We sell to hobby beekeepers and small farm shops. They strain honey at home, let it stand so that wax and air rise, then fill jars, and they want one pail for all of it: lid, carrying handle, and a honey tap near the foot.

1. Volume: 30,000 complete pails a year.
2. Hold at least 9 kg of honey (1.42 kg/L) under the closed lid.
3. Stand on a shelf 320 mm deep with 260 mm of clear height, lid on and handle down.
4. Jars are filled with the pail at a table's edge. Our 500 g jar is 80 mm across and must fit under the stream, clear of the table.
5. Fill that jar in under 10 s from a half-full pail, with honey at room temperature (about 10 Pa s).
6. One hand works the tap, with no more than 25 N. It stays at any opening while pouring and cuts the stream cleanly.
7. Stand full for three days without a drip.
8. The handle carries 10 kg, with a safety factor of two for jerks.
9. People lean on taps: 80 N downward anywhere on it must not break or loosen it.
10. The lid keeps out dust and damp, goes on and off by hand, and shows whether the pail has been opened before first use.
11. Food-contact materials throughout (EU 1935/2004), washable at 50 °C. The tap comes apart for cleaning by hand or with household tools.
12. Works cost: 6 euros a set, with tooling written off over five years.

We have our own toolroom, injection and blow moulding, sheet-metal pressing, turning and milling, and assembly benches. Outside suppliers cover castings, extrusions, rubber parts, springs, wire forms and standard fasteners.

The designer's answer:

**How big, and how wide a bore**

9 kg at 1.42 kg/L is 6.3 L. A slim pail 170 mm across would need 279 mm of height for the honey alone, which is over the shelf limit. A squat one, 250 mm across, leaves more honey below the tap's sill. I settle on 198 mm at the foot, widening by 2.5 degrees a side, and 236 mm high with the lid. That gives 7.3 L, or about 10.4 kg when brimful.

The jar time sets the bore. Half full, about 80 mm of honey stands over the tap's mouth: 1,420 x 9.81 x 0.08 = 1,100 Pa. The passage is 56 mm long, and I add 24 mm for the entry. With a 40 mm bore the flow is π x 0.02⁴ x 1,100 / (8 x 10 x 0.08) = 86 mL/s, so a 500 g jar (352 mL) takes about 4 s. A 30 mm bore takes about 13 s and fails. I keep 40 mm, since honey thickens quickly in a cool room.

**Cutting off the stream**

A ball valve for this bore needs a ball of about 57 mm, and its pocket traps honey. A rising slide needs some 48 mm of travel between two guides, and guides gum up. A flat blade that swings across the mouth has no pocket and no guides, and its edge shears the stream.

The blade is a 56 mm disc. It hangs on an M6 screw 36.5 mm left of the bore and is clamped by a wing nut 36.5 mm to the right. The user backs the nut off one and a half turns and lifts the lever, and an open notch leaves the clamp screw. The bore is clear when the disc has moved 28 + 20 = 48 mm, at 82 degrees. The lever's tip is 127.5 mm from the pivot, 3.5 times the pivot's distance from the bore, so 25 N at the fingers overcomes 87 N of drag at the disc.

A silicone O-ring, 42 x 3.5, sits in a groove round the mouth. It seals when clamped, and rubs on the slack blade so that the blade stays where it is left. Twenty nibs pinch the ring so that the blade can't drag it out, and the blade's edge has a 1 mm ramp to ride over it. The honey pushes on the shut blade with only about 4 N. The harder problem is that two screws at the sides let the blade bow away at top and bottom. The groove is therefore 2.8 mm deep beside the screws and about 2.45 mm at top and bottom.

Someone leaning on the lever with 80 N bends the blade where the notch leaves a bridge 10.8 x 5.5 mm: 80 x 54.5 = 4.4 N m, or about 44 MPa after the rounded edges. Polypropylene yields at about 30 MPa, so the blade and body are nylon (PA6). Cast and machined stainless steel would be stiffer, but would take most of the 6 euros.

**A tap in a thin, round wall**

A spigot moulded on the pail couldn't come off for washing. Instead the body has a threaded tail that passes through the wall, with a nut inside. On a wall of 100 mm radius, the edge of a 62 mm flange would stand off by 31² / 200 = 4.8 mm, so I mould a flat there. It leans 8 degrees, which makes the bore drain outward.

The 80 N at the lever's tip also twists the body: 80 x 91 = 7.3 N m. I don't trust friction on sticky faces with that, so eight teeth on the body enter notches in the hole. Each takes about 37 N on 1.8 mm², or 21 MPa. The teeth also keep the body still while the nut is tightened. The wall seal, 51 x 3, lies outside under the flange, and a 2.25 mm shoulder limits its squeeze.

The mouth stands 42 mm out from the wall. Its lower lip is then 44 mm ahead of the foot, and the jar needs 40.

**Collar, handle and lid**

A ledge near the top carries a skirt that stiffens the rim and shields the lid's edge from fingers. Two ears hang from the skirt. Their keyholes open downward, so lifting seats the handle's 6 mm studs. At twice 10 kg each stud takes 98 N; at the ear's inner edge that is 98 x 2.5 / 21.2 = 12 MPa. The 7 x 1.6 mm strap sees 9 MPa.

The lid snaps under a rim bead, and its sunken deck plugs the mouth with 0.25 mm of interference a side. I leave out a gasket to save cost. At the back, a shelf on four 0.7 mm webs covers the underside of the lid's lift tab. It has to be broken off before fingers can get under the tab there, and it can't be put back. A plain tab would leave a 5 mm gap above the shelf for a screwdriver, and the lid could be turned until its tab left the shelf. So a lip hangs from the tab's front to 0.5 mm above the shelf, between two ribs that stop the lid turning. The shelf runs 8 mm out past the tab, so that a thumb can break it off.

**Making and assembling**

At 30,000 a year all six plastic pieces are injection moulded. Pail, lid and handle are polypropylene, which is cheap, tough and happy to snap. The pail fills from the middle of its floor along some 330 mm of 1.5 mm wall. Its taper is its draft, and its collar is open from below. Jaws form the collar, the back one drawing straight out between the shelf's ribs, and a side core forms the tap's hole. Behind those ribs the steel must come up from below, between shelf and neck. It can't reach the last 1 mm beside the neck, so the toolmaker must leave that filled with plastic, which the lid clears. The tap body needs two jaws for its thread and flange. The back nut, also nylon, has just under one turn of thread, so two plain pins form it and the tool needs no unscrewing core.

I buy the O-rings and four stainless M6 fasteners: a pan-head screw and lock nut for the pivot, and a hexagon bolt and wing nut for the clamp.

The handle snaps into the pail first. On the bench, the face seal goes into the body, then the clamp bolt and lock nut into their pockets, then the blade, pivot screw, wing nut and wall seal. The finished tap goes through the wall, the back nut goes on from inside, and the lid closes the pail, with its lip between the shelf's ribs.

**Check against the brief**

- 30,000 a year: met; even at a minute a shot, one cavity for each piece runs 500 hours.
- 9 kg: met, 10.4 kg.
- Shelf: met, 236 mm high where 260 is clear, and about 287 mm deep from wing nut to break-off shelf, where there is 320.
- 80 mm jar at the table's edge: met, with 4 mm to spare.
- Jar in 10 s: 4 s by the sum above, to be tested. The user must ease the lid to let air in.
- 25 N, holding its opening and a clean cut: to be tested. I expect about 11 N at the lever; the wing nut's force is still to be measured. Once the bore is clear, only the pivot's drag holds the blade, and there is no opening stop, so the lock nut must be set to carry the blade's weight.
- Three days without a drip: to be tested, and my main doubt. The face seal is drawn at 20 to 30% squeeze, but I estimate that bowing leaves about 10% at its weakest place, and less once the nylon has crept or soaked. What is left after three days must be worked out, and the blade's stiffening ring raised if that won't seal.
- 10 kg on the handle, doubled: studs and strap are well inside their strength by the sums above; the ears, and the strap's bending at the grip, are to be tested. Brimful, the pail weighs nearly 11 kg, which leaves a factor of about 1.8. The handle and ears must therefore hold 22 kg in that test, and be thickened where they don't. The 9.5 mm grip will be hard on the hand over a distance, and has to be widened.
- 80 N on the tap: to be tested. At the notch, 44 MPa is close to the yield of moist nylon, so there is little margin, and the blade's boss must be made wider round the notch. Pressed at its mouth, I expect the tap to sag about 2 mm in the thin wall; if the wall seal leaks then, the seat needs thickening.
- Lid: dust, damp and hand force are to be tested. Peeling may take up to 80 N; if hands can't manage that, the snap bead must be made shallower. Without a gasket it won't hold honey if the pail tips over. The break-off shelf shows whether fingers have opened it, and its ribs keep the lid's tab above it. A screwdriver could still get under the lid's edge elsewhere, in the 4 mm gap above the ledge, and a knock could break the shelf off before the pail is sold: both are to be tested, and call for a narrower gap and stronger webs if they happen.
- Food contact and washing: PP, PA6, silicone and 304 steel all suit 50 °C and come in food-contact grades; certificates are to be obtained.
- Taking apart: a screwdriver and fingers should do, to be tested. A back nut done up hard would otherwise need a 55 mm box spanner, which few homes have, so it has six lugs on its end, 8 mm long. A wooden spoon's handle fits the 14 mm gaps between them, and can push or knock them round from above. Whether that frees a tight nut is to be tested.
- 6 euros: not costed. Material, machine time, bought parts, assembly and the tooling over 150,000 sets must be added up before release. Thin walls, the plain nut tool, standard fasteners and the gasketless lid serve it.

One more trade-off: about half a litre of honey stays below the sill until the pail is tipped. The back nut clears the floor by only 5 mm, so the tap can't go much lower.

The model that follows still has the narrow grip and the narrow blade boss, and a handle that hasn't been proved at 22 kg yet. Please don't release it until these and the open points above are settled.

design.py (build123d, millimetres) builds the pieces and their assembly, and ends with product, the parts list, where each made piece names the folder of its shop programs. Its other words: bodies: what moves as one, the first standing still; joins: how the copies of a body hold; joints: a tree, each at 0 in the pose drawn; after: joints that move first; holds_by: the pair that keeps a setting, or hand, or load; flexible: thin and springy; stops: copies that meet at the end of a range; order: each copy with the way it comes from, and how far; show: about six seconds of the product at work; comes_out: pulls right out; slack: loose by nature, but captive; bends: pressed aside as the other moves; carries: the load of its use; yearly: how many are made in a year; spec: the ratings, loads, sizes and flows of such a product; lead: screwed in along its way.

FILE: design.py
"""Honey pail for 10.5 kg (7.3 L under the lid), with a press-on lid, a strap bail and a 40 mm swing-blade gate."""
from math import cos, degrees, radians, sin, tan

from build123d import *


# Pail
WALL = 1.5  # the same all round
FOOT_R, TAPER = 99, 2.5  # radius at the floor, degrees a side
FLOOR_Z, FLOOR_T, FLOOR_FILLET = 2, 1.6, 1  # recessed floor
PIP_D, PROP_R, PROP_T = 4, 40, 1  # the sprue's stub, and an inner foot ring that keeps the full floor off it
LEDGE_Z, SKIRT_Z = 215, 191  # top and bottom of the collar
COLLAR_R, COLLAR_DRAFT, LEDGE_FALL = 116.5, 1, 0.6  # the ledge slopes outward to shed water and free the mould's jaws
GROOVES, GROOVE_Z, GROOVE_PITCH, GROOVE_W, GROOVE_DEEP = 18, 194, 1.1, 1, 0.12
RIB_STEP, RIB_T, RIB_Z, RIB_ROUND = 30, 1.4, 183, 7  # degrees apart, thickness at the root, where they run out, their round end
RIM_Z, MOUTH_R, NECK_DRAFT = 234.7, 108.2, 2.5  # under the lid
BEAD_R, BEAD_H, BEAD_LEAD = 111.6, 2.4, 1.4  # the rim's bead and its lead-in
EAR_Z = 174
EAR_TOP_W, EAR_W, EAR_WEB_Y = 48, 28, 11  # the ears from the side
EYE_D, THROAT = 6.4, 5.3  # keyhole for the bail's stud
TAB_W, TAB_REACH, TAB_SLIT, TAB_WEB = 40, 124, 1, 0.7  # break-away safety tab at the back, and the lid's lift tab above it
SHELF_REACH, SHELF_RIB_Z = 132, 219  # the safety tab's shelf runs out past the lift tab for a thumb; its ribs end just under the lid
SEAT_Y, SEAT_LEAN, SEAT_BLEND = 94.5, 8, 20  # the flat that the gate's nut draws into a round wall is moulded in
GATE_Z = 39
HOLE_PLAY = 0.25  # a side, round the gate's pilot

# Lid
LID_T = 1.3
LID_R, LID_STEP_R, LID_LIP_R = 113, 114.2, 115.4
LID_STEP, LID_H = 8, 16.5  # down from its top
DECK_DEEP, WELL_R, WELL_RUN = 10, 18, 10  # sunken deck whose wall plugs the mouth, with a well at its middle
BARB, PLUG_GRIP = 0.4, 0.25  # snap bead with a 45 degree flank, and the interference a side at the foot of the sealing plug
LIFT_TURN, LIFT_T = 45, 1.8  # the lift tab points to a corner of the mould
LIFT_LIP_W, LIFT_LIP_T, LIFT_LIP_H = 32, 1.8, 4.4  # hangs from the lift tab's front to 0.5 above the safety tab's shelf

# Bail
BAIL_Z, BAIL_DROP = 186, 12
BAIL_R, BAIL_LEG, BAIL_T = 118, 25, 1.6  # moulded in its bow and not flat
STRAP_W, GRIP_W, GRIP_L, GRIP_RUN = 7, 9.5, 70, 14
BAIL_END_D, BAIL_END_T, BAIL_END_RUN = 14, 3.5, 45  # the strap widens and thickens toward its studs
STUD_D, STUD_L, STUD_FILLET, STUD_HEAD_D, STUD_HEAD_T = 6, 2.9, 0.8, 10, 2

# Gate body: z = 0 on the pail's wall
BORE, BORE_DRAFT, TUBE_D = 40, 1, 45.5
BODY_L = 42
FLANGE_D, FLANGE_T = 62, 2
FLANGE_CONE = 6.5
THREAD_D, PITCH, TURNS, TAIL_L = 48, 3, 3, 14  # Tr 48 x 3
THREAD_DEEP, FLANK, CREST_PLAY, BACKLASH = 1.5, 15, 0.25, 0.3  # its flanks' overlap and angle, and its clearances
SHOULDER_D, KEY_SQUARE, KEY_ROUND, KEY_L = 52, 37.4, 2, 1.3  # the corners of two squares are eight teeth that key the gate in the wall
DISC_D, PLATE_T, PLATE_EDGE, LUG_R, LUG_FLARE, LUG_BLEND = 56, 5.5, 0.8, 9, 10, 16
SCREW_X, SCREW_HOLE = 36.5, 6.3  # for M6
POCKET_AF, POCKET_DEEP = 10.2, 3  # keeps an M6 hexagon, 10 across flats, from turning; it is open below, and drains
CRUSH_H = 0.25  # two round crush beads keep the clamp screw in while its nut is slack
WALL_CORD, SQUEEZED = 3, 2.25  # the wall seal, a silicone O-ring of 50 Shore A, and its height when squeezed by 25%
FACE_CORD, GLAND_W, GLAND_DEEP = 3.5, 4.8, 2.8  # the face seal, a silicone O-ring of 40 Shore A, and its groove beside the screws
GLAND_FLOOR_R = 800  # the groove's floor rises toward the top and bottom of the mouth, where the blade bows away
FACE_SEAL_D, WALL_SEAL_D, FACE_GLAND_D = 42, 51, 43.4  # the rings are stretched by 3% and 2%
NIBS, NIB_W, NIB_GAP = 20, 2, 3.1  # nibs pinch the face seal against its groove's inner wall, so that the blade can't drag it out

# Blade: z = 0 on its sealing face
BLADE_T, BLADE_DRAFT, BLADE_EDGE = 5.5, 1, 1.6
LEAD_IN = 1  # a 30 degree ramp that rides over the face seal
LEVER_X, LEVER_W, BOSS_R, BOSS_BLEND, NOTCH_W = 91, 15, 14, 9, 7
RING_D, RING_W, RING_H, DISH_Z = 46, 2.8, 3.5, 3.8
HEXAGON_D, HEXAGON_W, HEXAGON_H = 19.5, 1.8, 1
CORING_W, CORING_DEEP = 9, 2  # in the lever's back

# Back nut
NUT_AF, NUT_H, NUT_FLANGE_T, NUT_EDGE = 55, 23, 2.5, 0.7
NUT_GAP_W, NUT_LUG_L = 14, 8  # gaps in its end leave six lugs, which a wooden spoon's handle can push round
NUT_RIBS_D, NUT_RIB_T = 61, 4.5  # six ribs for the fingers; they are also the corners of a hexagon, for a 55 box spanner
NUT_THREAD_Z, NUT_THREAD_ARC = -4, 345

# Bought fasteners
M6, HEX_AF, PIVOT_L, CLAMP_L = 6, 10, 20, 16
WING_SPAN, WING_H, WING_BOSS, WING_NOSE, WING_DEEP, WING_T = 27, 13.5, 11, 9, 4.5, 2.5
WING_TURN, CROSS_TURN = 5, 15  # degrees, as tightened

UP, DOWN = (Align.CENTER, Align.CENTER, Align.MIN), (Align.CENTER, Align.CENTER, Align.MAX)
GATE = Pos(0, -SEAT_Y, GATE_Z) * Rot(90 + SEAT_LEAN, 0, 0)
POCKET_Z = BODY_L - PLATE_T + POCKET_DEEP
TAIL_THREAD_Z = NUT_THREAD_Z - WALL + PITCH * (1 - NUT_THREAD_ARC / 360) + (PITCH + BACKLASH) / 2 - 0.02  # the tight nut bears on the loaded flank


def slope(angle):
    return tan(radians(angle))


def wall_r(z):
    return FOOT_R + z * slope(TAPER)


def collar_r(z):
    return COLLAR_R + (LEDGE_Z - z) * slope(COLLAR_DRAFT)


def mouth_r(z):
    return MOUTH_R - (RIM_Z - z) * slope(NECK_DRAFT)


def bore_r(z):
    return BORE / 2 + (BODY_L - z) * slope(BORE_DRAFT)


def pail_body(inset, foot, top):
    """The solid cone between two heights, inset from the pail's outside, with the gate's seat."""
    with BuildPart() as body:
        with Locations((0, 0, foot)):
            Cone(wall_r(foot) - inset, wall_r(top) - inset, top - foot, align=UP)
        split(bisect_by=Plane(GATE).offset(-inset), keep=Keep.BOTTOM)
        fillet(body.edges().filter_by(GeomType.ELLIPSE), SEAT_BLEND - inset)
    return body.part


def collar_ribs(places, foot, corner):
    """Ribs under the ledge. They leave the skirt by a round corner and meet the wall at height foot."""
    top, buried = LEDGE_Z - WALL / 2, WALL * 0.6
    with BuildPart() as ribs:
        with BuildSketch(Plane.XY.offset(top)):
            with Locations(*[place * Pos(wall_r(top), 0) for place in places]):
                Rectangle(20, RIB_T)
        extrude(amount=foot - top, taper=0.5)
        with BuildSketch(Plane.XZ) as profile:
            knee = (collar_r(foot) - buried, foot + 2)
            Polygon((0, foot), (wall_r(foot) - buried, foot), knee, (collar_r(top) - buried, top), (0, top), align=None)
            fillet(profile.vertices().sort_by_distance(knee)[0], corner)
        revolve(axis=Axis.Z, mode=Mode.INTERSECT)
    return ribs.part


def tab_outline(reach=TAB_REACH):
    """The lid's lift tab, from above. With a longer reach, the safety tab under it."""
    with BuildSketch() as outline:
        with Locations((0, reach)):
            Trapezoid(TAB_W, reach - MOUTH_R, 87, align=(Align.CENTER, Align.MAX))
        fillet(outline.vertices().group_by(Axis.Y)[-1], 6)
    return outline.sketch


def safety_tab():
    """A panel of the collar with a shelf that covers the lift tab's underside. Pressing the shelf down breaks its four webs."""
    top = LEDGE_Z - 0.3
    with BuildPart() as tab:
        with BuildSketch(Plane.XZ):
            Polygon((collar_r(SKIRT_Z) - WALL, SKIRT_Z), (collar_r(SKIRT_Z), SKIRT_Z), (COLLAR_R, top - WALL - 0.2), (SHELF_REACH + 2, top - WALL),
                    (SHELF_REACH + 2, top - 0.2), (COLLAR_R - WALL, top), align=None)
        revolve(axis=Axis.Z)
        extrude(tab_outline(SHELF_REACH), LEDGE_Z, mode=Mode.INTERSECT)
        near, far = LIFT_LIP_W / 2 + 0.9, LIFT_LIP_W / 2 + 1.2
        with BuildSketch(Plane.XY.offset(top - WALL / 2)):  # a rib up each side of the lift tab's lip, with draft for the back jaw
            with Locations((0, TAB_REACH)):
                Trapezoid(TAB_W - 0.4, TAB_REACH - MOUTH_R, 87, align=(Align.CENTER, Align.MAX))
            Polygon((-near, MOUTH_R - 1), (near, MOUTH_R - 1), (far, TAB_REACH + 1), (-far, TAB_REACH + 1), align=None, mode=Mode.SUBTRACT)
            Circle(COLLAR_R - WALL - 0.1, mode=Mode.SUBTRACT)
        extrude(amount=SHELF_RIB_Z - top + WALL / 2)
        with Locations(*[Rot(0, 0, side * degrees(TAB_W / 2 / COLLAR_R)) * Pos(0, collar_r(z) - WALL + 0.1, z)
                         for side in (-1, 1) for z in (SKIRT_Z + 2, top - 4)]):
            Box(5 * TAB_SLIT, TAB_WEB, TAB_WEB, align=(Align.CENTER, Align.MIN, Align.CENTER))
    return tab.part


def key_outline(play=0):
    """The gate's pilot with its eight teeth. With play, the hole in the wall."""
    with BuildSketch() as outline:
        Circle(THREAD_D / 2 + play)
        for angle in (0, 45):
            RectangleRounded(KEY_SQUARE + 2 * play, KEY_SQUARE + 2 * play, KEY_ROUND + play, rotation=angle)
    return outline.sketch


def gate_hole():
    return GATE * Pos(0, 0, -WALL / 2) * key_outline(HOLE_PLAY)


def make_pail():
    under, top = LEDGE_Z - WALL, LEDGE_Z + LEDGE_FALL
    with BuildPart() as collar:
        with BuildSketch(Plane.XZ) as profile:  # grooved skirt, ledge, neck and bead
            Polygon((0, top - WALL), (wall_r(under) + 1, top - WALL), (collar_r(under) - WALL, under), (collar_r(EAR_Z) - WALL, EAR_Z),
                    (collar_r(EAR_Z), EAR_Z), (COLLAR_R, LEDGE_Z), (mouth_r(top) + WALL, top),
                    (MOUTH_R + WALL, RIM_Z - BEAD_H - (BEAD_R - MOUTH_R - WALL)), (BEAD_R, RIM_Z - BEAD_H), (BEAD_R, RIM_Z - BEAD_LEAD),
                    (BEAD_R - BEAD_LEAD * slope(30), RIM_Z), (0, RIM_Z), align=None)
            fillet(profile.vertices().sort_by_distance((COLLAR_R, LEDGE_Z))[0], 1)
            with Locations(*[(collar_r(z), z) for z in (GROOVE_Z + GROOVE_PITCH * k for k in range(GROOVES))]):
                Polygon((-GROOVE_DEEP, 0), (GROOVE_DEEP, -GROOVE_W), (GROOVE_DEEP, GROOVE_W), align=None, mode=Mode.SUBTRACT)
        revolve(axis=Axis.Z)
        with BuildSketch(Plane.YZ):  # the skirt is cut back to leave two ears, each with a keyhole that opens downward
            with Locations((0, SKIRT_Z)):
                Rectangle(3 * COLLAR_R, SKIRT_Z, align=(Align.CENTER, Align.MAX))
            Polygon((-EAR_TOP_W / 2, SKIRT_Z), (-EAR_W / 2, EAR_Z), (EAR_W / 2, EAR_Z), (EAR_TOP_W / 2, SKIRT_Z), align=None, mode=Mode.SUBTRACT)
            with Locations((0, BAIL_Z)):
                Circle(EYE_D / 2)
            Polygon((-EYE_D * 0.7, EAR_Z), (EYE_D * 0.7, EAR_Z), (THROAT / 2, BAIL_Z - EYE_D / 2), (THROAT / 2, BAIL_Z),
                    (-THROAT / 2, BAIL_Z), (-THROAT / 2, BAIL_Z - EYE_D / 2), align=None)
        extrude(amount=2 * COLLAR_R, both=True, mode=Mode.SUBTRACT)
        with BuildSketch():  # the window in which the safety tab hangs
            Rectangle(TAB_W + 2 * TAB_SLIT, TAB_REACH, align=(Align.CENTER, Align.MIN))
            Circle(wall_r(under) + 1.5, mode=Mode.SUBTRACT)
        extrude(amount=top + 1, mode=Mode.SUBTRACT)

    with BuildPart() as room:
        add(pail_body(WALL, FLOOR_Z + FLOOR_T, LEDGE_Z))
        fillet(room.faces().sort_by(Axis.Z)[0].edges(), FLOOR_FILLET)

    gussets = [Rot(0, 0, a) for a in range(0, 360, RIB_STEP) if a not in (0, 90, 180)]
    ear_webs = [Rot(0, 0, a) * Pos(0, y) for a in (0, 180) for y in (-EAR_WEB_Y, EAR_WEB_Y)]
    recess = pail_body(WALL, 0, LEDGE_Z).faces().sort_by(Axis.Z)[0]
    with BuildPart() as pail:
        add(pail_body(0, 0, LEDGE_Z))
        add(collar.part)
        add([safety_tab(), collar_ribs(gussets, RIB_Z, RIB_ROUND), collar_ribs(ear_webs, EAR_Z, 1)])
        add(room.part, mode=Mode.SUBTRACT)
        with BuildSketch(Plane.XZ):  # the mouth
            Polygon((0, LEDGE_Z), (wall_r(LEDGE_Z) - WALL, LEDGE_Z), (mouth_r(LEDGE_Z + 2), LEDGE_Z + 2), (MOUTH_R, RIM_Z), (0, RIM_Z), align=None)
        revolve(axis=Axis.Z, mode=Mode.SUBTRACT)
        extrude(recess, FLOOR_Z, dir=(0, 0, 1), mode=Mode.SUBTRACT)
        Cone(PIP_D / 2, PIP_D / 2 + 0.1, FLOOR_Z, align=UP)
        with BuildSketch():
            Circle(PROP_R + PROP_T)
            Circle(PROP_R, mode=Mode.SUBTRACT)
        extrude(amount=FLOOR_Z)
        extrude(gate_hole(), 2 * WALL, dir=(0, 1, 0), both=True, mode=Mode.SUBTRACT)
    return pail.part


def make_lid():
    """z = 0 where it lies on the pail's rim."""
    step, lip, deck = LID_T - LID_STEP, LID_T - LID_H, -DECK_DEEP
    plug, catch = mouth_r(RIM_Z + deck) + PLUG_GRIP, -BEAD_H
    with BuildPart() as lid:
        with BuildSketch(Plane.XZ) as profile:  # underside from the middle out: well, deck, plug, channel, snap bead, lip; then back over the top
            Polygon((0, lip), (WELL_R, lip), (WELL_R + WELL_RUN, deck), (plug, deck), (MOUTH_R, 0),
                    (BEAD_R + 0.05, 0), (BEAD_R + 0.1, catch + 0.05), (BEAD_R - BARB, catch - BARB - 0.05), (BEAD_R - BARB, catch - 1.1),
                    (LID_STEP_R - LID_T, step - 0.6), (LID_STEP_R - LID_T + 0.2, lip), (LID_LIP_R, lip), (LID_LIP_R - 0.05, lip + LID_T),
                    (LID_STEP_R + 0.15, lip + LID_T + 0.4), (LID_STEP_R, step), (LID_R + 0.15, step + 0.7), (LID_R, LID_T),
                    (plug - LID_T + 0.35, LID_T), (plug - LID_T, deck + LID_T), (WELL_R + WELL_RUN - 0.3, deck + LID_T),
                    (WELL_R - 0.3, lip + LID_T), (0, lip + LID_T), align=None)
            fillet(profile.vertices().group_by(Axis.Y)[-1] + [profile.vertices().sort_by_distance((plug, deck))[0]], 1.2)
        revolve(axis=Axis.Z)
        with BuildSketch(Plane.XY.offset(lip)):  # lift tab
            add(tab_outline(), rotation=LIFT_TURN)
            Circle(LID_STEP_R - LID_T / 2, mode=Mode.SUBTRACT)
        extrude(amount=LIFT_T)
        with BuildSketch(Plane.XY.offset(lip + LIFT_T / 2)):  # its front lip
            with Locations(Rot(0, 0, LIFT_TURN) * Pos(0, TAB_REACH - 1)):
                Rectangle(LIFT_LIP_W, LIFT_LIP_T, align=(Align.CENTER, Align.MAX))
        extrude(amount=-LIFT_T / 2 - LIFT_LIP_H, taper=1)
    return lid.part


def make_bail():
    """The studs lie on the x axis, and the bow points to -y."""
    reach, end = BAIL_LEG + BAIL_R + BAIL_T, BAIL_END_D / 2
    with BuildPart() as bail:
        with BuildSketch():  # two straight legs, thicker at their ends, and a half circle
            SlotCenterToCenter(2 * BAIL_LEG, 2 * (BAIL_R + BAIL_T), rotation=90)
            with Locations((0, BAIL_END_D)):
                Rectangle(2 * (BAIL_R + BAIL_END_T), BAIL_END_D + end, align=(Align.CENTER, Align.MAX))
            make_hull()
            SlotCenterToCenter(2 * BAIL_LEG, 2 * BAIL_R, rotation=90, mode=Mode.SUBTRACT)
            with Locations((0, BAIL_END_D)):
                Rectangle(3 * BAIL_R, 2 * reach, align=(Align.CENTER, Align.MAX), mode=Mode.INTERSECT)
        extrude(amount=end + 1, both=True, taper=1)
        with BuildSketch(Plane.YZ):  # round ends that taper into a narrow strap
            Circle(end)
            Rectangle(BAIL_END_RUN, STRAP_W, align=(Align.MAX, Align.CENTER))
            make_hull()
            Rectangle(2 * reach, STRAP_W, align=(Align.MAX, Align.CENTER))
        outline = extrude(amount=2 * BAIL_R, both=True, mode=Mode.PRIVATE)
        with BuildSketch(Plane.XZ):  # the wider grip
            Rectangle(GRIP_L, GRIP_W)
            Rectangle(GRIP_L + 2 * GRIP_RUN, STRAP_W)
            make_hull()
        grip = extrude(amount=2 * reach, mode=Mode.PRIVATE)
        add(outline + grip, mode=Mode.INTERSECT)
        with BuildSketch() as stud:  # headed stud, with a fillet at its root
            neck, root = BAIL_R - STUD_L, BAIL_R + 0.2
            Polygon((root + 1, 0), (root + 1, STUD_HEAD_D / 2), (root, STUD_HEAD_D / 2), (root, STUD_D / 2), (neck, STUD_D / 2), (neck - 0.1, STUD_HEAD_D / 2),
                    (neck - STUD_HEAD_T / 2, STUD_HEAD_D / 2), (neck - STUD_HEAD_T, STUD_D / 2), (neck - STUD_HEAD_T - 0.1, 0), align=None)
            fillet(stud.vertices().sort_by_distance((root, STUD_D / 2))[0], STUD_FILLET + 0.2)
        mirror(revolve(axis=Axis.X), Plane.YZ)
    return bail.part


def lug_outline(*sides):
    """The disc that covers the mouth, with a tapered ear to each given side."""
    x, y = SCREW_X + LUG_R * sin(radians(LUG_FLARE)), LUG_R * cos(radians(LUG_FLARE))
    wide = y + x * slope(LUG_FLARE)
    with BuildSketch() as outline:
        Circle(DISC_D / 2)
        for side in sides:
            with Locations((side * SCREW_X, 0)):
                Circle(LUG_R)
            flank = [(0, -wide), (side * x, -y), (side * x, y), (0, wide)]
            Polygon(*flank[::side], align=None)
        fillet([v for v in outline.vertices() if LUG_R < abs(v.Y) and abs(v.X) < DISC_D / 2], LUG_BLEND)
    return outline.sketch


def thread(root, crest, top, arc=360):
    """One turn of a right-hand trapezoidal ridge that rises to z = top, between two radii."""
    way, middle, rise = (1 if crest > root else -1), (THREAD_D - THREAD_DEEP) / 2, PITCH * arc / 360
    flank = [(r, (PITCH - BACKLASH) / 4 + way * (middle - r) * slope(FLANK)) for r in (root - way * 0.2, crest)]
    with BuildPart() as turn:
        with BuildSketch(Plane.XZ):
            Polygon(*[(r, -half) for r, half in flank], *flank[::-1], align=None)
        sweep(path=Helix(PITCH, rise, root, mode=Mode.PRIVATE), is_frenet=True)
    return Pos(0, 0, top - rise) * turn.part


def pocket_outline():
    """The two hexagon pockets in the back of the lugs, each open downward."""
    with BuildSketch() as outline:
        with GridLocations(2 * SCREW_X, 0, 2, 1):
            RegularPolygon(POCKET_AF / 2, 6, major_radius=False, rotation=30)
            with Locations((0, -POCKET_AF / 2 * slope(30))):
                Trapezoid(POCKET_AF + 2 * LUG_R * slope(2), LUG_R, 88, align=(Align.CENTER, Align.MAX))
    return outline.sketch

def make_gate_body():
    back, root, gland = BODY_L - PLATE_T, THREAD_D / 2 - THREAD_DEEP - CREST_PLAY, FACE_GLAND_D / 2
    with BuildPart() as nib:
        Box(GLAND_W - NIB_GAP + 0.6, NIB_W, FACE_CORD, align=(Align.MIN, Align.CENTER, Align.MAX))
        fillet(nib.edges(), 0.4)
    with BuildPart() as groove:  # for the face seal
        with BuildSketch(Plane.XY.offset(BODY_L)):
            Circle(gland + GLAND_W)
            Circle(gland, mode=Mode.SUBTRACT)
        extrude(amount=-PLATE_T)
        with Locations((0, 0, BODY_L - GLAND_DEEP + GLAND_FLOOR_R)):
            Cylinder(GLAND_FLOOR_R, DISC_D, rotation=(0, -90, 0), mode=Mode.INTERSECT)
    with BuildPart() as body:
        with BuildSketch(Plane.XY.offset(back)):
            add(lug_outline(-1, 1))
        extrude(amount=PLATE_T)
        fillet(body.edges().group_by(Axis.Z)[-1], PLATE_EDGE)
        with BuildSketch(Plane.YZ):  # draft for the mould's jaws
            Polygon((0, back), (-DISC_D, back + DISC_D * slope(1)), (-DISC_D, 0), (DISC_D, 0), (DISC_D, back + DISC_D * slope(1)), align=None)
        extrude(amount=2 * SCREW_X, both=True, mode=Mode.SUBTRACT)
        with BuildSketch(Plane.XZ) as profile:  # tail, shoulder that limits the wall seal's squeeze, flange and tube
            Polygon((0, -TAIL_L), (root - 0.5, -TAIL_L), (root, 0.5 - TAIL_L), (root, 0),
                    (SHOULDER_D / 2, 0), (SHOULDER_D / 2, SQUEEZED), (FLANGE_D / 2, SQUEEZED + 0.15), (FLANGE_D / 2, SQUEEZED + FLANGE_T),
                    (TUBE_D / 2, FLANGE_CONE), (TUBE_D / 2, back + 2), (0, back + 2), align=None)
            fillet(profile.vertices().sort_by_distance((FLANGE_D / 2, SQUEEZED + FLANGE_T))[0], 2)
            fillet(profile.vertices().sort_by_distance((TUBE_D / 2, FLANGE_CONE))[0], 2)
        revolve(axis=Axis.Z)
        extrude(key_outline(), -KEY_L)
        for turn in range(TURNS):
            add(thread(root, THREAD_D / 2, TAIL_THREAD_Z - turn * PITCH))
        with Locations((0, 0, -TAIL_L)):
            Cone(bore_r(-TAIL_L), BORE / 2, TAIL_L + BODY_L, align=UP, mode=Mode.SUBTRACT)
        add(groove.part, mode=Mode.SUBTRACT)
        with Locations((0, 0, BODY_L - 0.2)), PolarLocations(gland + NIB_GAP, NIBS):  # its nibs stay under the face that the blade wipes
            add(nib.part)
        with Locations((-SCREW_X, 0, BODY_L), (SCREW_X, 0, BODY_L)):
            Hole(SCREW_HOLE / 2, PLATE_T)
        extrude(Pos(0, 0, POCKET_Z) * pocket_outline(), -POCKET_DEEP, mode=Mode.SUBTRACT)
        with BuildSketch(Plane.XZ):  # crush beads
            with Locations((SCREW_X, POCKET_Z - POCKET_DEEP / 2)), GridLocations(POCKET_AF + 2 * (1 - CRUSH_H), 0, 2, 1):
                Circle(1)
        extrude(amount=POCKET_AF / 2, both=True)
    return body.part

def make_blade():
    stop = degrees((NOTCH_W - M6 - 0.25) / (4 * SCREW_X))  # the notch is an arc about the pivot, and its end lands on the clamp screw
    notch, mouth = (CenterArc((-SCREW_X, 0), 2 * SCREW_X, -start, -20) for start in (stop, 7))
    with BuildPart() as blade:
        with BuildSketch() as outline:
            add(lug_outline(-1))
            SlotCenterPoint((SCREW_X / 2, 0), (SCREW_X, 0), 2 * BOSS_R)
            SlotCenterPoint((LEVER_X / 2, 0), (LEVER_X - LEVER_W / 2, 0), LEVER_W)
            fillet([v for v in outline.vertices() if 0 < v.X < SCREW_X + BOSS_R and abs(v.X - SCREW_X) > 1], BOSS_BLEND)
            SlotArc(mouth, NOTCH_W + 0.4, mode=Mode.SUBTRACT)
            fillet([v for v in outline.vertices() if abs(v.X - SCREW_X) < NOTCH_W and -DISC_D / 3 < v.Y < -LUG_R], 2)
        extrude(amount=BLADE_T)
        draft(blade.faces().sort_by(Axis.Z)[1:-1], Plane.XY.offset(LEAD_IN), BLADE_DRAFT)
        fillet(blade.edges().group_by(Axis.Z)[-1], BLADE_EDGE)
        back = blade.faces().sort_by(Axis.Z)[0]
        chamfer(back.edges(), LEAD_IN / slope(30), LEAD_IN, reference=back)
        with BuildSketch(Plane.XY.offset(BLADE_T)):  # square edges here give the wing nut its full seat
            SlotArc(notch, NOTCH_W)
        extrude(amount=-BLADE_T, taper=BLADE_DRAFT, mode=Mode.SUBTRACT)
        with Locations((0, 0, DISH_Z)):  # sunken middle, stiffening ring and honeycomb cell
            Cylinder(RING_D / 2 - RING_W / 2, BLADE_T, align=UP, mode=Mode.SUBTRACT)
        with BuildSketch(Plane.XZ) as ring:
            with Locations((RING_D / 2 - RING_W / 2, DISH_Z)):
                Trapezoid(RING_W + 0.4, BLADE_T + RING_H - DISH_Z, 86, align=(Align.CENTER, Align.MIN))
            fillet(ring.vertices().group_by(Axis.Y)[-1], 1.2)
        revolve(axis=Axis.Z)
        with BuildSketch(Plane.XY.offset(DISH_Z)) as comb:
            RegularPolygon(HEXAGON_D / 2, 6)
            fillet(comb.vertices(), HEXAGON_W + 0.5)
            offset(amount=-HEXAGON_W, mode=Mode.SUBTRACT)
        extrude(amount=HEXAGON_H, taper=20)
        with Locations((-SCREW_X, 0, BLADE_T)):
            Hole(SCREW_HOLE / 2)
        with BuildSketch():
            with Locations((SCREW_X + BOSS_R, 0)):
                RectangleRounded(LEVER_X - SCREW_X - BOSS_R - (LEVER_W - CORING_W) / 2, CORING_W, CORING_W / 2 - 0.5, align=(Align.MIN, Align.CENTER))
        extrude(amount=CORING_DEEP, taper=BLADE_DRAFT, mode=Mode.SUBTRACT)
    return blade.part


def make_back_nut():
    """z = 0 on the face that bears on the wall; the nut lies below it."""
    bore = THREAD_D / 2 + CREST_PLAY
    with BuildPart() as nut:
        Cylinder(FLANGE_D / 2, NUT_FLANGE_T, align=DOWN)
        fillet(nut.edges().group_by(Axis.Z)[-1], NUT_EDGE)
        with BuildSketch(Plane.XY.offset(-NUT_FLANGE_T)) as grip:
            Circle(NUT_AF / 2 - 0.2)
            for angle in (0, 60, 120):
                Rectangle(NUT_RIBS_D, NUT_RIB_T, rotation=angle)
            fillet(grip.vertices(), 0.8)
        extrude(amount=NUT_FLANGE_T - NUT_H, taper=0.6)
        with BuildSketch(Plane.XZ):  # the bore has draft toward both ends
            Polygon((0, 0), (0, -NUT_H), (bore + 0.2, -NUT_H), (bore, NUT_THREAD_Z - PITCH / 2), (bore + 0.1, 0), align=None)
        revolve(axis=Axis.Z, mode=Mode.SUBTRACT)
        with BuildSketch(Plane.XY.offset(-NUT_H)):  # gaps between the ribs leave six lugs on the end
            with PolarLocations(NUT_AF / 2, 6, start_angle=30):
                Rectangle(NUT_GAP_W, NUT_GAP_W)
        extrude(amount=NUT_LUG_L, taper=1, mode=Mode.SUBTRACT)
        add(thread(bore, THREAD_D / 2 - THREAD_DEEP, NUT_THREAD_Z, NUT_THREAD_ARC))
    return nut.part


def make_o_ring(bore, cord):
    with BuildPart() as ring:
        Torus((bore + cord) / 2, cord / 2)
    return ring.part


def make_face_seal():
    return make_o_ring(FACE_GLAND_D, FACE_CORD)


def make_wall_seal():
    return make_o_ring(SHOULDER_D, WALL_CORD)


def hexagon(height):
    """An M6 hexagon with chamfered corners, standing on z = 0."""
    with BuildPart() as head:
        Cylinder(HEX_AF / 2 / cos(radians(30)), height, align=UP)
        chamfer(head.edges().filter_by(GeomType.CIRCLE), 0.6)
        with BuildSketch():
            RegularPolygon(HEX_AF / 2, 6, major_radius=False)
        extrude(amount=height, mode=Mode.INTERSECT)
    return head.part


def shank(length):
    with BuildPart() as pin:
        Cylinder(M6 / 2, length, align=DOWN)
        chamfer(pin.edges().sort_by(Axis.Z)[0], 0.6)
    return pin.part


def make_pivot_screw():
    """ISO 7045 pan head with a cross recess."""
    head_d, head_h, cross = 12, 4.6, 6.8
    with BuildPart() as screw:
        with BuildSketch(Plane.XZ):
            with BuildLine():
                Polyline((0, head_h), (0, 0), (head_d / 2, 0), (head_d / 2, 2))
                EllipticalCenterArc((0, 2), head_d / 2, head_h - 2, start_angle=0, arc_size=90)
            make_face()
        revolve(axis=Axis.Z)
        add(shank(PIVOT_L))
        for plane in (Plane.XZ, Plane.YZ):
            with BuildSketch(plane):
                Polygon((-cross / 2, head_h), (-1, 1.2), (1, 1.2), (cross / 2, head_h), align=None)
            extrude(amount=0.6, both=True, mode=Mode.SUBTRACT)
    return screw.part


def make_pivot_nut():
    """ISO 7040 nylon-insert nut."""
    with BuildPart() as nut:
        add(hexagon(5.2))
        Cylinder(4.7, 7, align=UP)
        fillet(nut.edges().group_by(Axis.Z)[-1], 0.7)
        Hole(M6 / 2)
    return nut.part


def make_clamp_screw():
    """ISO 4017 hexagon bolt."""
    with BuildPart() as screw:
        add([hexagon(4), shank(CLAMP_L)])
    return screw.part


def make_wing_nut():
    """American form."""
    with BuildPart() as nut:
        with BuildSketch(Plane.XZ) as wing:
            Polygon((M6 * 0.55, 0.15 * WING_DEEP), (WING_SPAN * 0.3, 0.25 * WING_DEEP), (WING_SPAN / 2, 0.6 * WING_H), (WING_SPAN / 2, WING_H),
                    (WING_SPAN * 0.34, WING_H), (WING_NOSE / 2, 0.95 * WING_DEEP), (M6 * 0.55, 0.95 * WING_DEEP), align=None)
            fillet([v for v in wing.vertices() if v.Y > WING_DEEP], 0.06 * WING_SPAN)
        extrude(amount=WING_T / 2, both=True)
        fillet(nut.edges().group_by(Axis.Y)[0] + nut.edges().group_by(Axis.Y)[-1], WING_T / 4)
        mirror(about=Plane.YZ)
        Cone(WING_BOSS / 2, WING_NOSE / 2, WING_DEEP, align=UP)
        Hole(M6 / 2)
    return nut.part


if __name__ == "__main__":
    assembly = Compound(children=[
        Location() * make_pail(),  # Pail-1
        Pos(0, 0, RIM_Z) * Rot(0, 0, -LIFT_TURN) * make_lid(),  # Lid-1
        Pos(0, 0, BAIL_Z) * Rot(BAIL_DROP, 0, 0) * make_bail(),  # Bail-1
        GATE * make_gate_body(),  # Gate body-1
        GATE * Pos(0, 0, BODY_L) * make_blade(),  # Blade-1
        GATE * Pos(0, 0, -WALL) * make_back_nut(),  # Back nut-1
        GATE * Pos(0, 0, BODY_L - GLAND_DEEP / 2) * make_face_seal(),  # Face seal-1
        GATE * Pos(0, 0, SQUEEZED / 2) * make_wall_seal(),  # Wall seal-1
        GATE * Pos(-SCREW_X, 0, BODY_L + BLADE_T) * Rot(0, 0, CROSS_TURN) * make_pivot_screw(),  # Pivot screw-1
        GATE * Pos(-SCREW_X, 0, POCKET_Z) * Rot(180, 0, 30) * make_pivot_nut(),  # Pivot nut-1
        GATE * Pos(SCREW_X, 0, POCKET_Z) * Rot(180, 0, 30) * make_clamp_screw(),  # Clamp screw-1
        GATE * Pos(SCREW_X, 0, BODY_L + BLADE_T) * Rot(0, 0, WING_TURN) * make_wing_nut(),  # Wing nut-1
    ])


def on_gate(x, y, z):
    return list((GATE * Pos(x, y, z)).position)


OUT = list(Plane(GATE).z_dir)
IN = [-v for v in OUT]
RELEASE = 540  # degrees that the wing nut is backed off

product = {
    "name": "Honey pail with gate valve",
    "yearly": 30000,
    "pieces": {
        "Pail": {"folder": "pail", "material": "PP", "finish": "#ece8df plastic"},
        "Lid": {"folder": "lid", "material": "PP", "finish": "#ece8df plastic", "flexible": True},
        "Bail": {"folder": "bail", "material": "PP", "finish": "#ece8df plastic", "flexible": True},
        # The gate is of unfilled nylon, in a food-contact grade
        "Gate body": {"folder": "gate_body", "material": "PA6", "finish": "#e8a912 plastic"},
        "Blade": {"folder": "blade", "material": "PA6", "finish": "#e8a912 plastic"},
        "Back nut": {"folder": "back_nut", "material": "PA6", "finish": "#e8a912 plastic"},
        # The rings are drawn stretched but round, into the faces that squeeze them
        "Face seal": {"bought": f"ORING {FACE_SEAL_D}x{FACE_CORD}", "material": "silicone", "finish": "white rubber"},
        "Wall seal": {"bought": f"ORING {WALL_SEAL_D}x{WALL_CORD}", "material": "silicone", "finish": "white rubber"},
        "Pivot screw": {"bought": f"ISO7045 M6x{PIVOT_L}", "material": "stainless steel 304", "finish": "stainless steel"},
        "Pivot nut": {"bought": "ISO7040 M6", "material": "stainless steel 304", "finish": "stainless steel"},
        "Clamp screw": {"bought": f"ISO4017 M6x{CLAMP_L}", "material": "stainless steel 304", "finish": "stainless steel"},
        "Wing nut": {"bought": "wing nut, American form, M6, span 27, stainless steel", "material": "stainless steel 304", "finish": "stainless steel",
                     "grams": 4.4, "threads": [{"male": False, "d": M6, "pitch": 1, "from": [0, 0, 0], "to": [0, 0, WING_DEEP]}]},
    },
    "bodies": {"pail": ["Pail-1"], "blade": ["Blade-1"], "wing nut": ["Wing nut-1"], "bail": ["Bail-1"], "lid": ["Lid-1"], "back nut": ["Back nut-1"]},
    # The two snaps join bodies that move: the lid comes off, and the studs turn once they are through the ears' throats
    "joins": [["Lid-1", "Pail-1", "snap"], ["Bail-1", "Pail-1", "snap"], ["Clamp screw-1", "Gate body-1", "press"]],
    "joints": [
        {"name": "clamp", "type": "screw", "on": "pail", "moves": "wing nut", "at": on_gate(SCREW_X, 0, BODY_L), "axis": OUT, "pitch": 1,
         "range": [0, 9 * 360], "comes_out": True},
        # The lock nut sets a light drag on the lug. Until the bore is clear, the face seal also presses on the blade, as a friction spring.
        # It has no opening stop: at 187 it meets the table, and over a table's edge it swings on
        {"name": "gate", "type": "hinge", "on": "pail", "moves": "blade", "at": on_gate(-SCREW_X, 0, BODY_L), "axis": OUT, "range": [0, 187],
         "after": {"clamp": RELEASE}, "holds_by": ["Gate body-1", "Blade-1"]},
        {"name": "back nut", "type": "screw", "on": "pail", "moves": "back nut", "at": on_gate(0, 0, 0), "axis": IN, "pitch": PITCH,
         "range": [0, 6 * 360], "comes_out": True},
        {"name": "bail", "type": "hinge", "on": "pail", "moves": "bail", "at": [0, 0, BAIL_Z], "axis": [-1, 0, 0], "slack": True},
        {"name": "lid", "type": "slide", "on": "pail", "moves": "lid", "at": [0, 0, RIM_Z], "axis": [0, 0, 1], "range": [0, 40], "comes_out": True,
         "holds_by": ["Lid-1", "Pail-1"]},
    ],
    "bends": [["Lid-1", "Pail-1"]],  # the skirt spreads over the rim's bead
    "stops": [{"joint": "gate", "at": 0, "between": ["Blade-1", "Clamp screw-1"]}],
    "order": [
        {"put": ["Pail-1"]},
        {"put": ["Bail-1"], "from": [0, 0, -1], "travel": 200},
        {"group": "gate", "steps": [
            {"put": ["Gate body-1"]},
            {"put": ["Face seal-1"], "from": OUT, "travel": 10},
            {"put": ["Clamp screw-1", "Pivot nut-1"], "from": IN, "travel": 60},
            {"put": ["Blade-1"], "from": OUT, "travel": 25},
            {"put": ["Pivot screw-1"], "from": OUT, "travel": 30},
            {"put": ["Wing nut-1"], "from": OUT, "travel": 20},
            {"put": ["Wall seal-1"], "from": IN, "travel": 25}]},
        {"put": ["@gate"], "from": OUT, "travel": 40},
        {"put": ["Back nut-1"], "path": [[25 * v for v in IN], [0, 0, 240]], "lead": PITCH, "at": on_gate(0, 0, 0)},
        {"put": ["Lid-1"], "from": [0, 0, 1], "travel": 30},
    ],
    "carries": [{"on": ["Pail-1"], "newtons": 110}, {"on": ["Lid-1"], "newtons": 115}],  # the honey, and a full pail without a gate stacked on top
    "spec": {
        "size": [None, None, RIM_Z + LID_T],
        "flows": [{"of": "honey", "bar": 0.07, "in": on_gate(0, 0, 2 - TAIL_L), "out": on_gate(0, 0, BODY_L - 8),
                   "open": {"clamp": RELEASE, "gate": 90}, "bore": 39}],
        "loads": [{"in": "Pail-1", "bar": 0.035}, {"joint": "gate", "newtons": 100},
                  {"on": "Gate body-1", "newtons": 100, "way": [0, 0, -1], "at": on_gate(0, DISC_D / 2, BODY_L - PLATE_T / 2)},
                  {"on": "Bail-1", "newtons": 110, "way": [0, -cos(radians(BAIL_DROP)), -sin(radians(BAIL_DROP))]}],
    },
    "show": [
        {"move": {"lid": 22, "clamp": RELEASE}, "seconds": 1},
        {"move": {"gate": 95}, "seconds": 1.5},
        {"move": {"gate": 0}, "seconds": 1.2},
        {"move": {"lid": 0, "clamp": 0}, "seconds": 1},
        {"move": {"bail": 90 + BAIL_DROP}, "seconds": 0.9},
        {"move": {"bail": 0}, "seconds": 0.7},
    ],
}
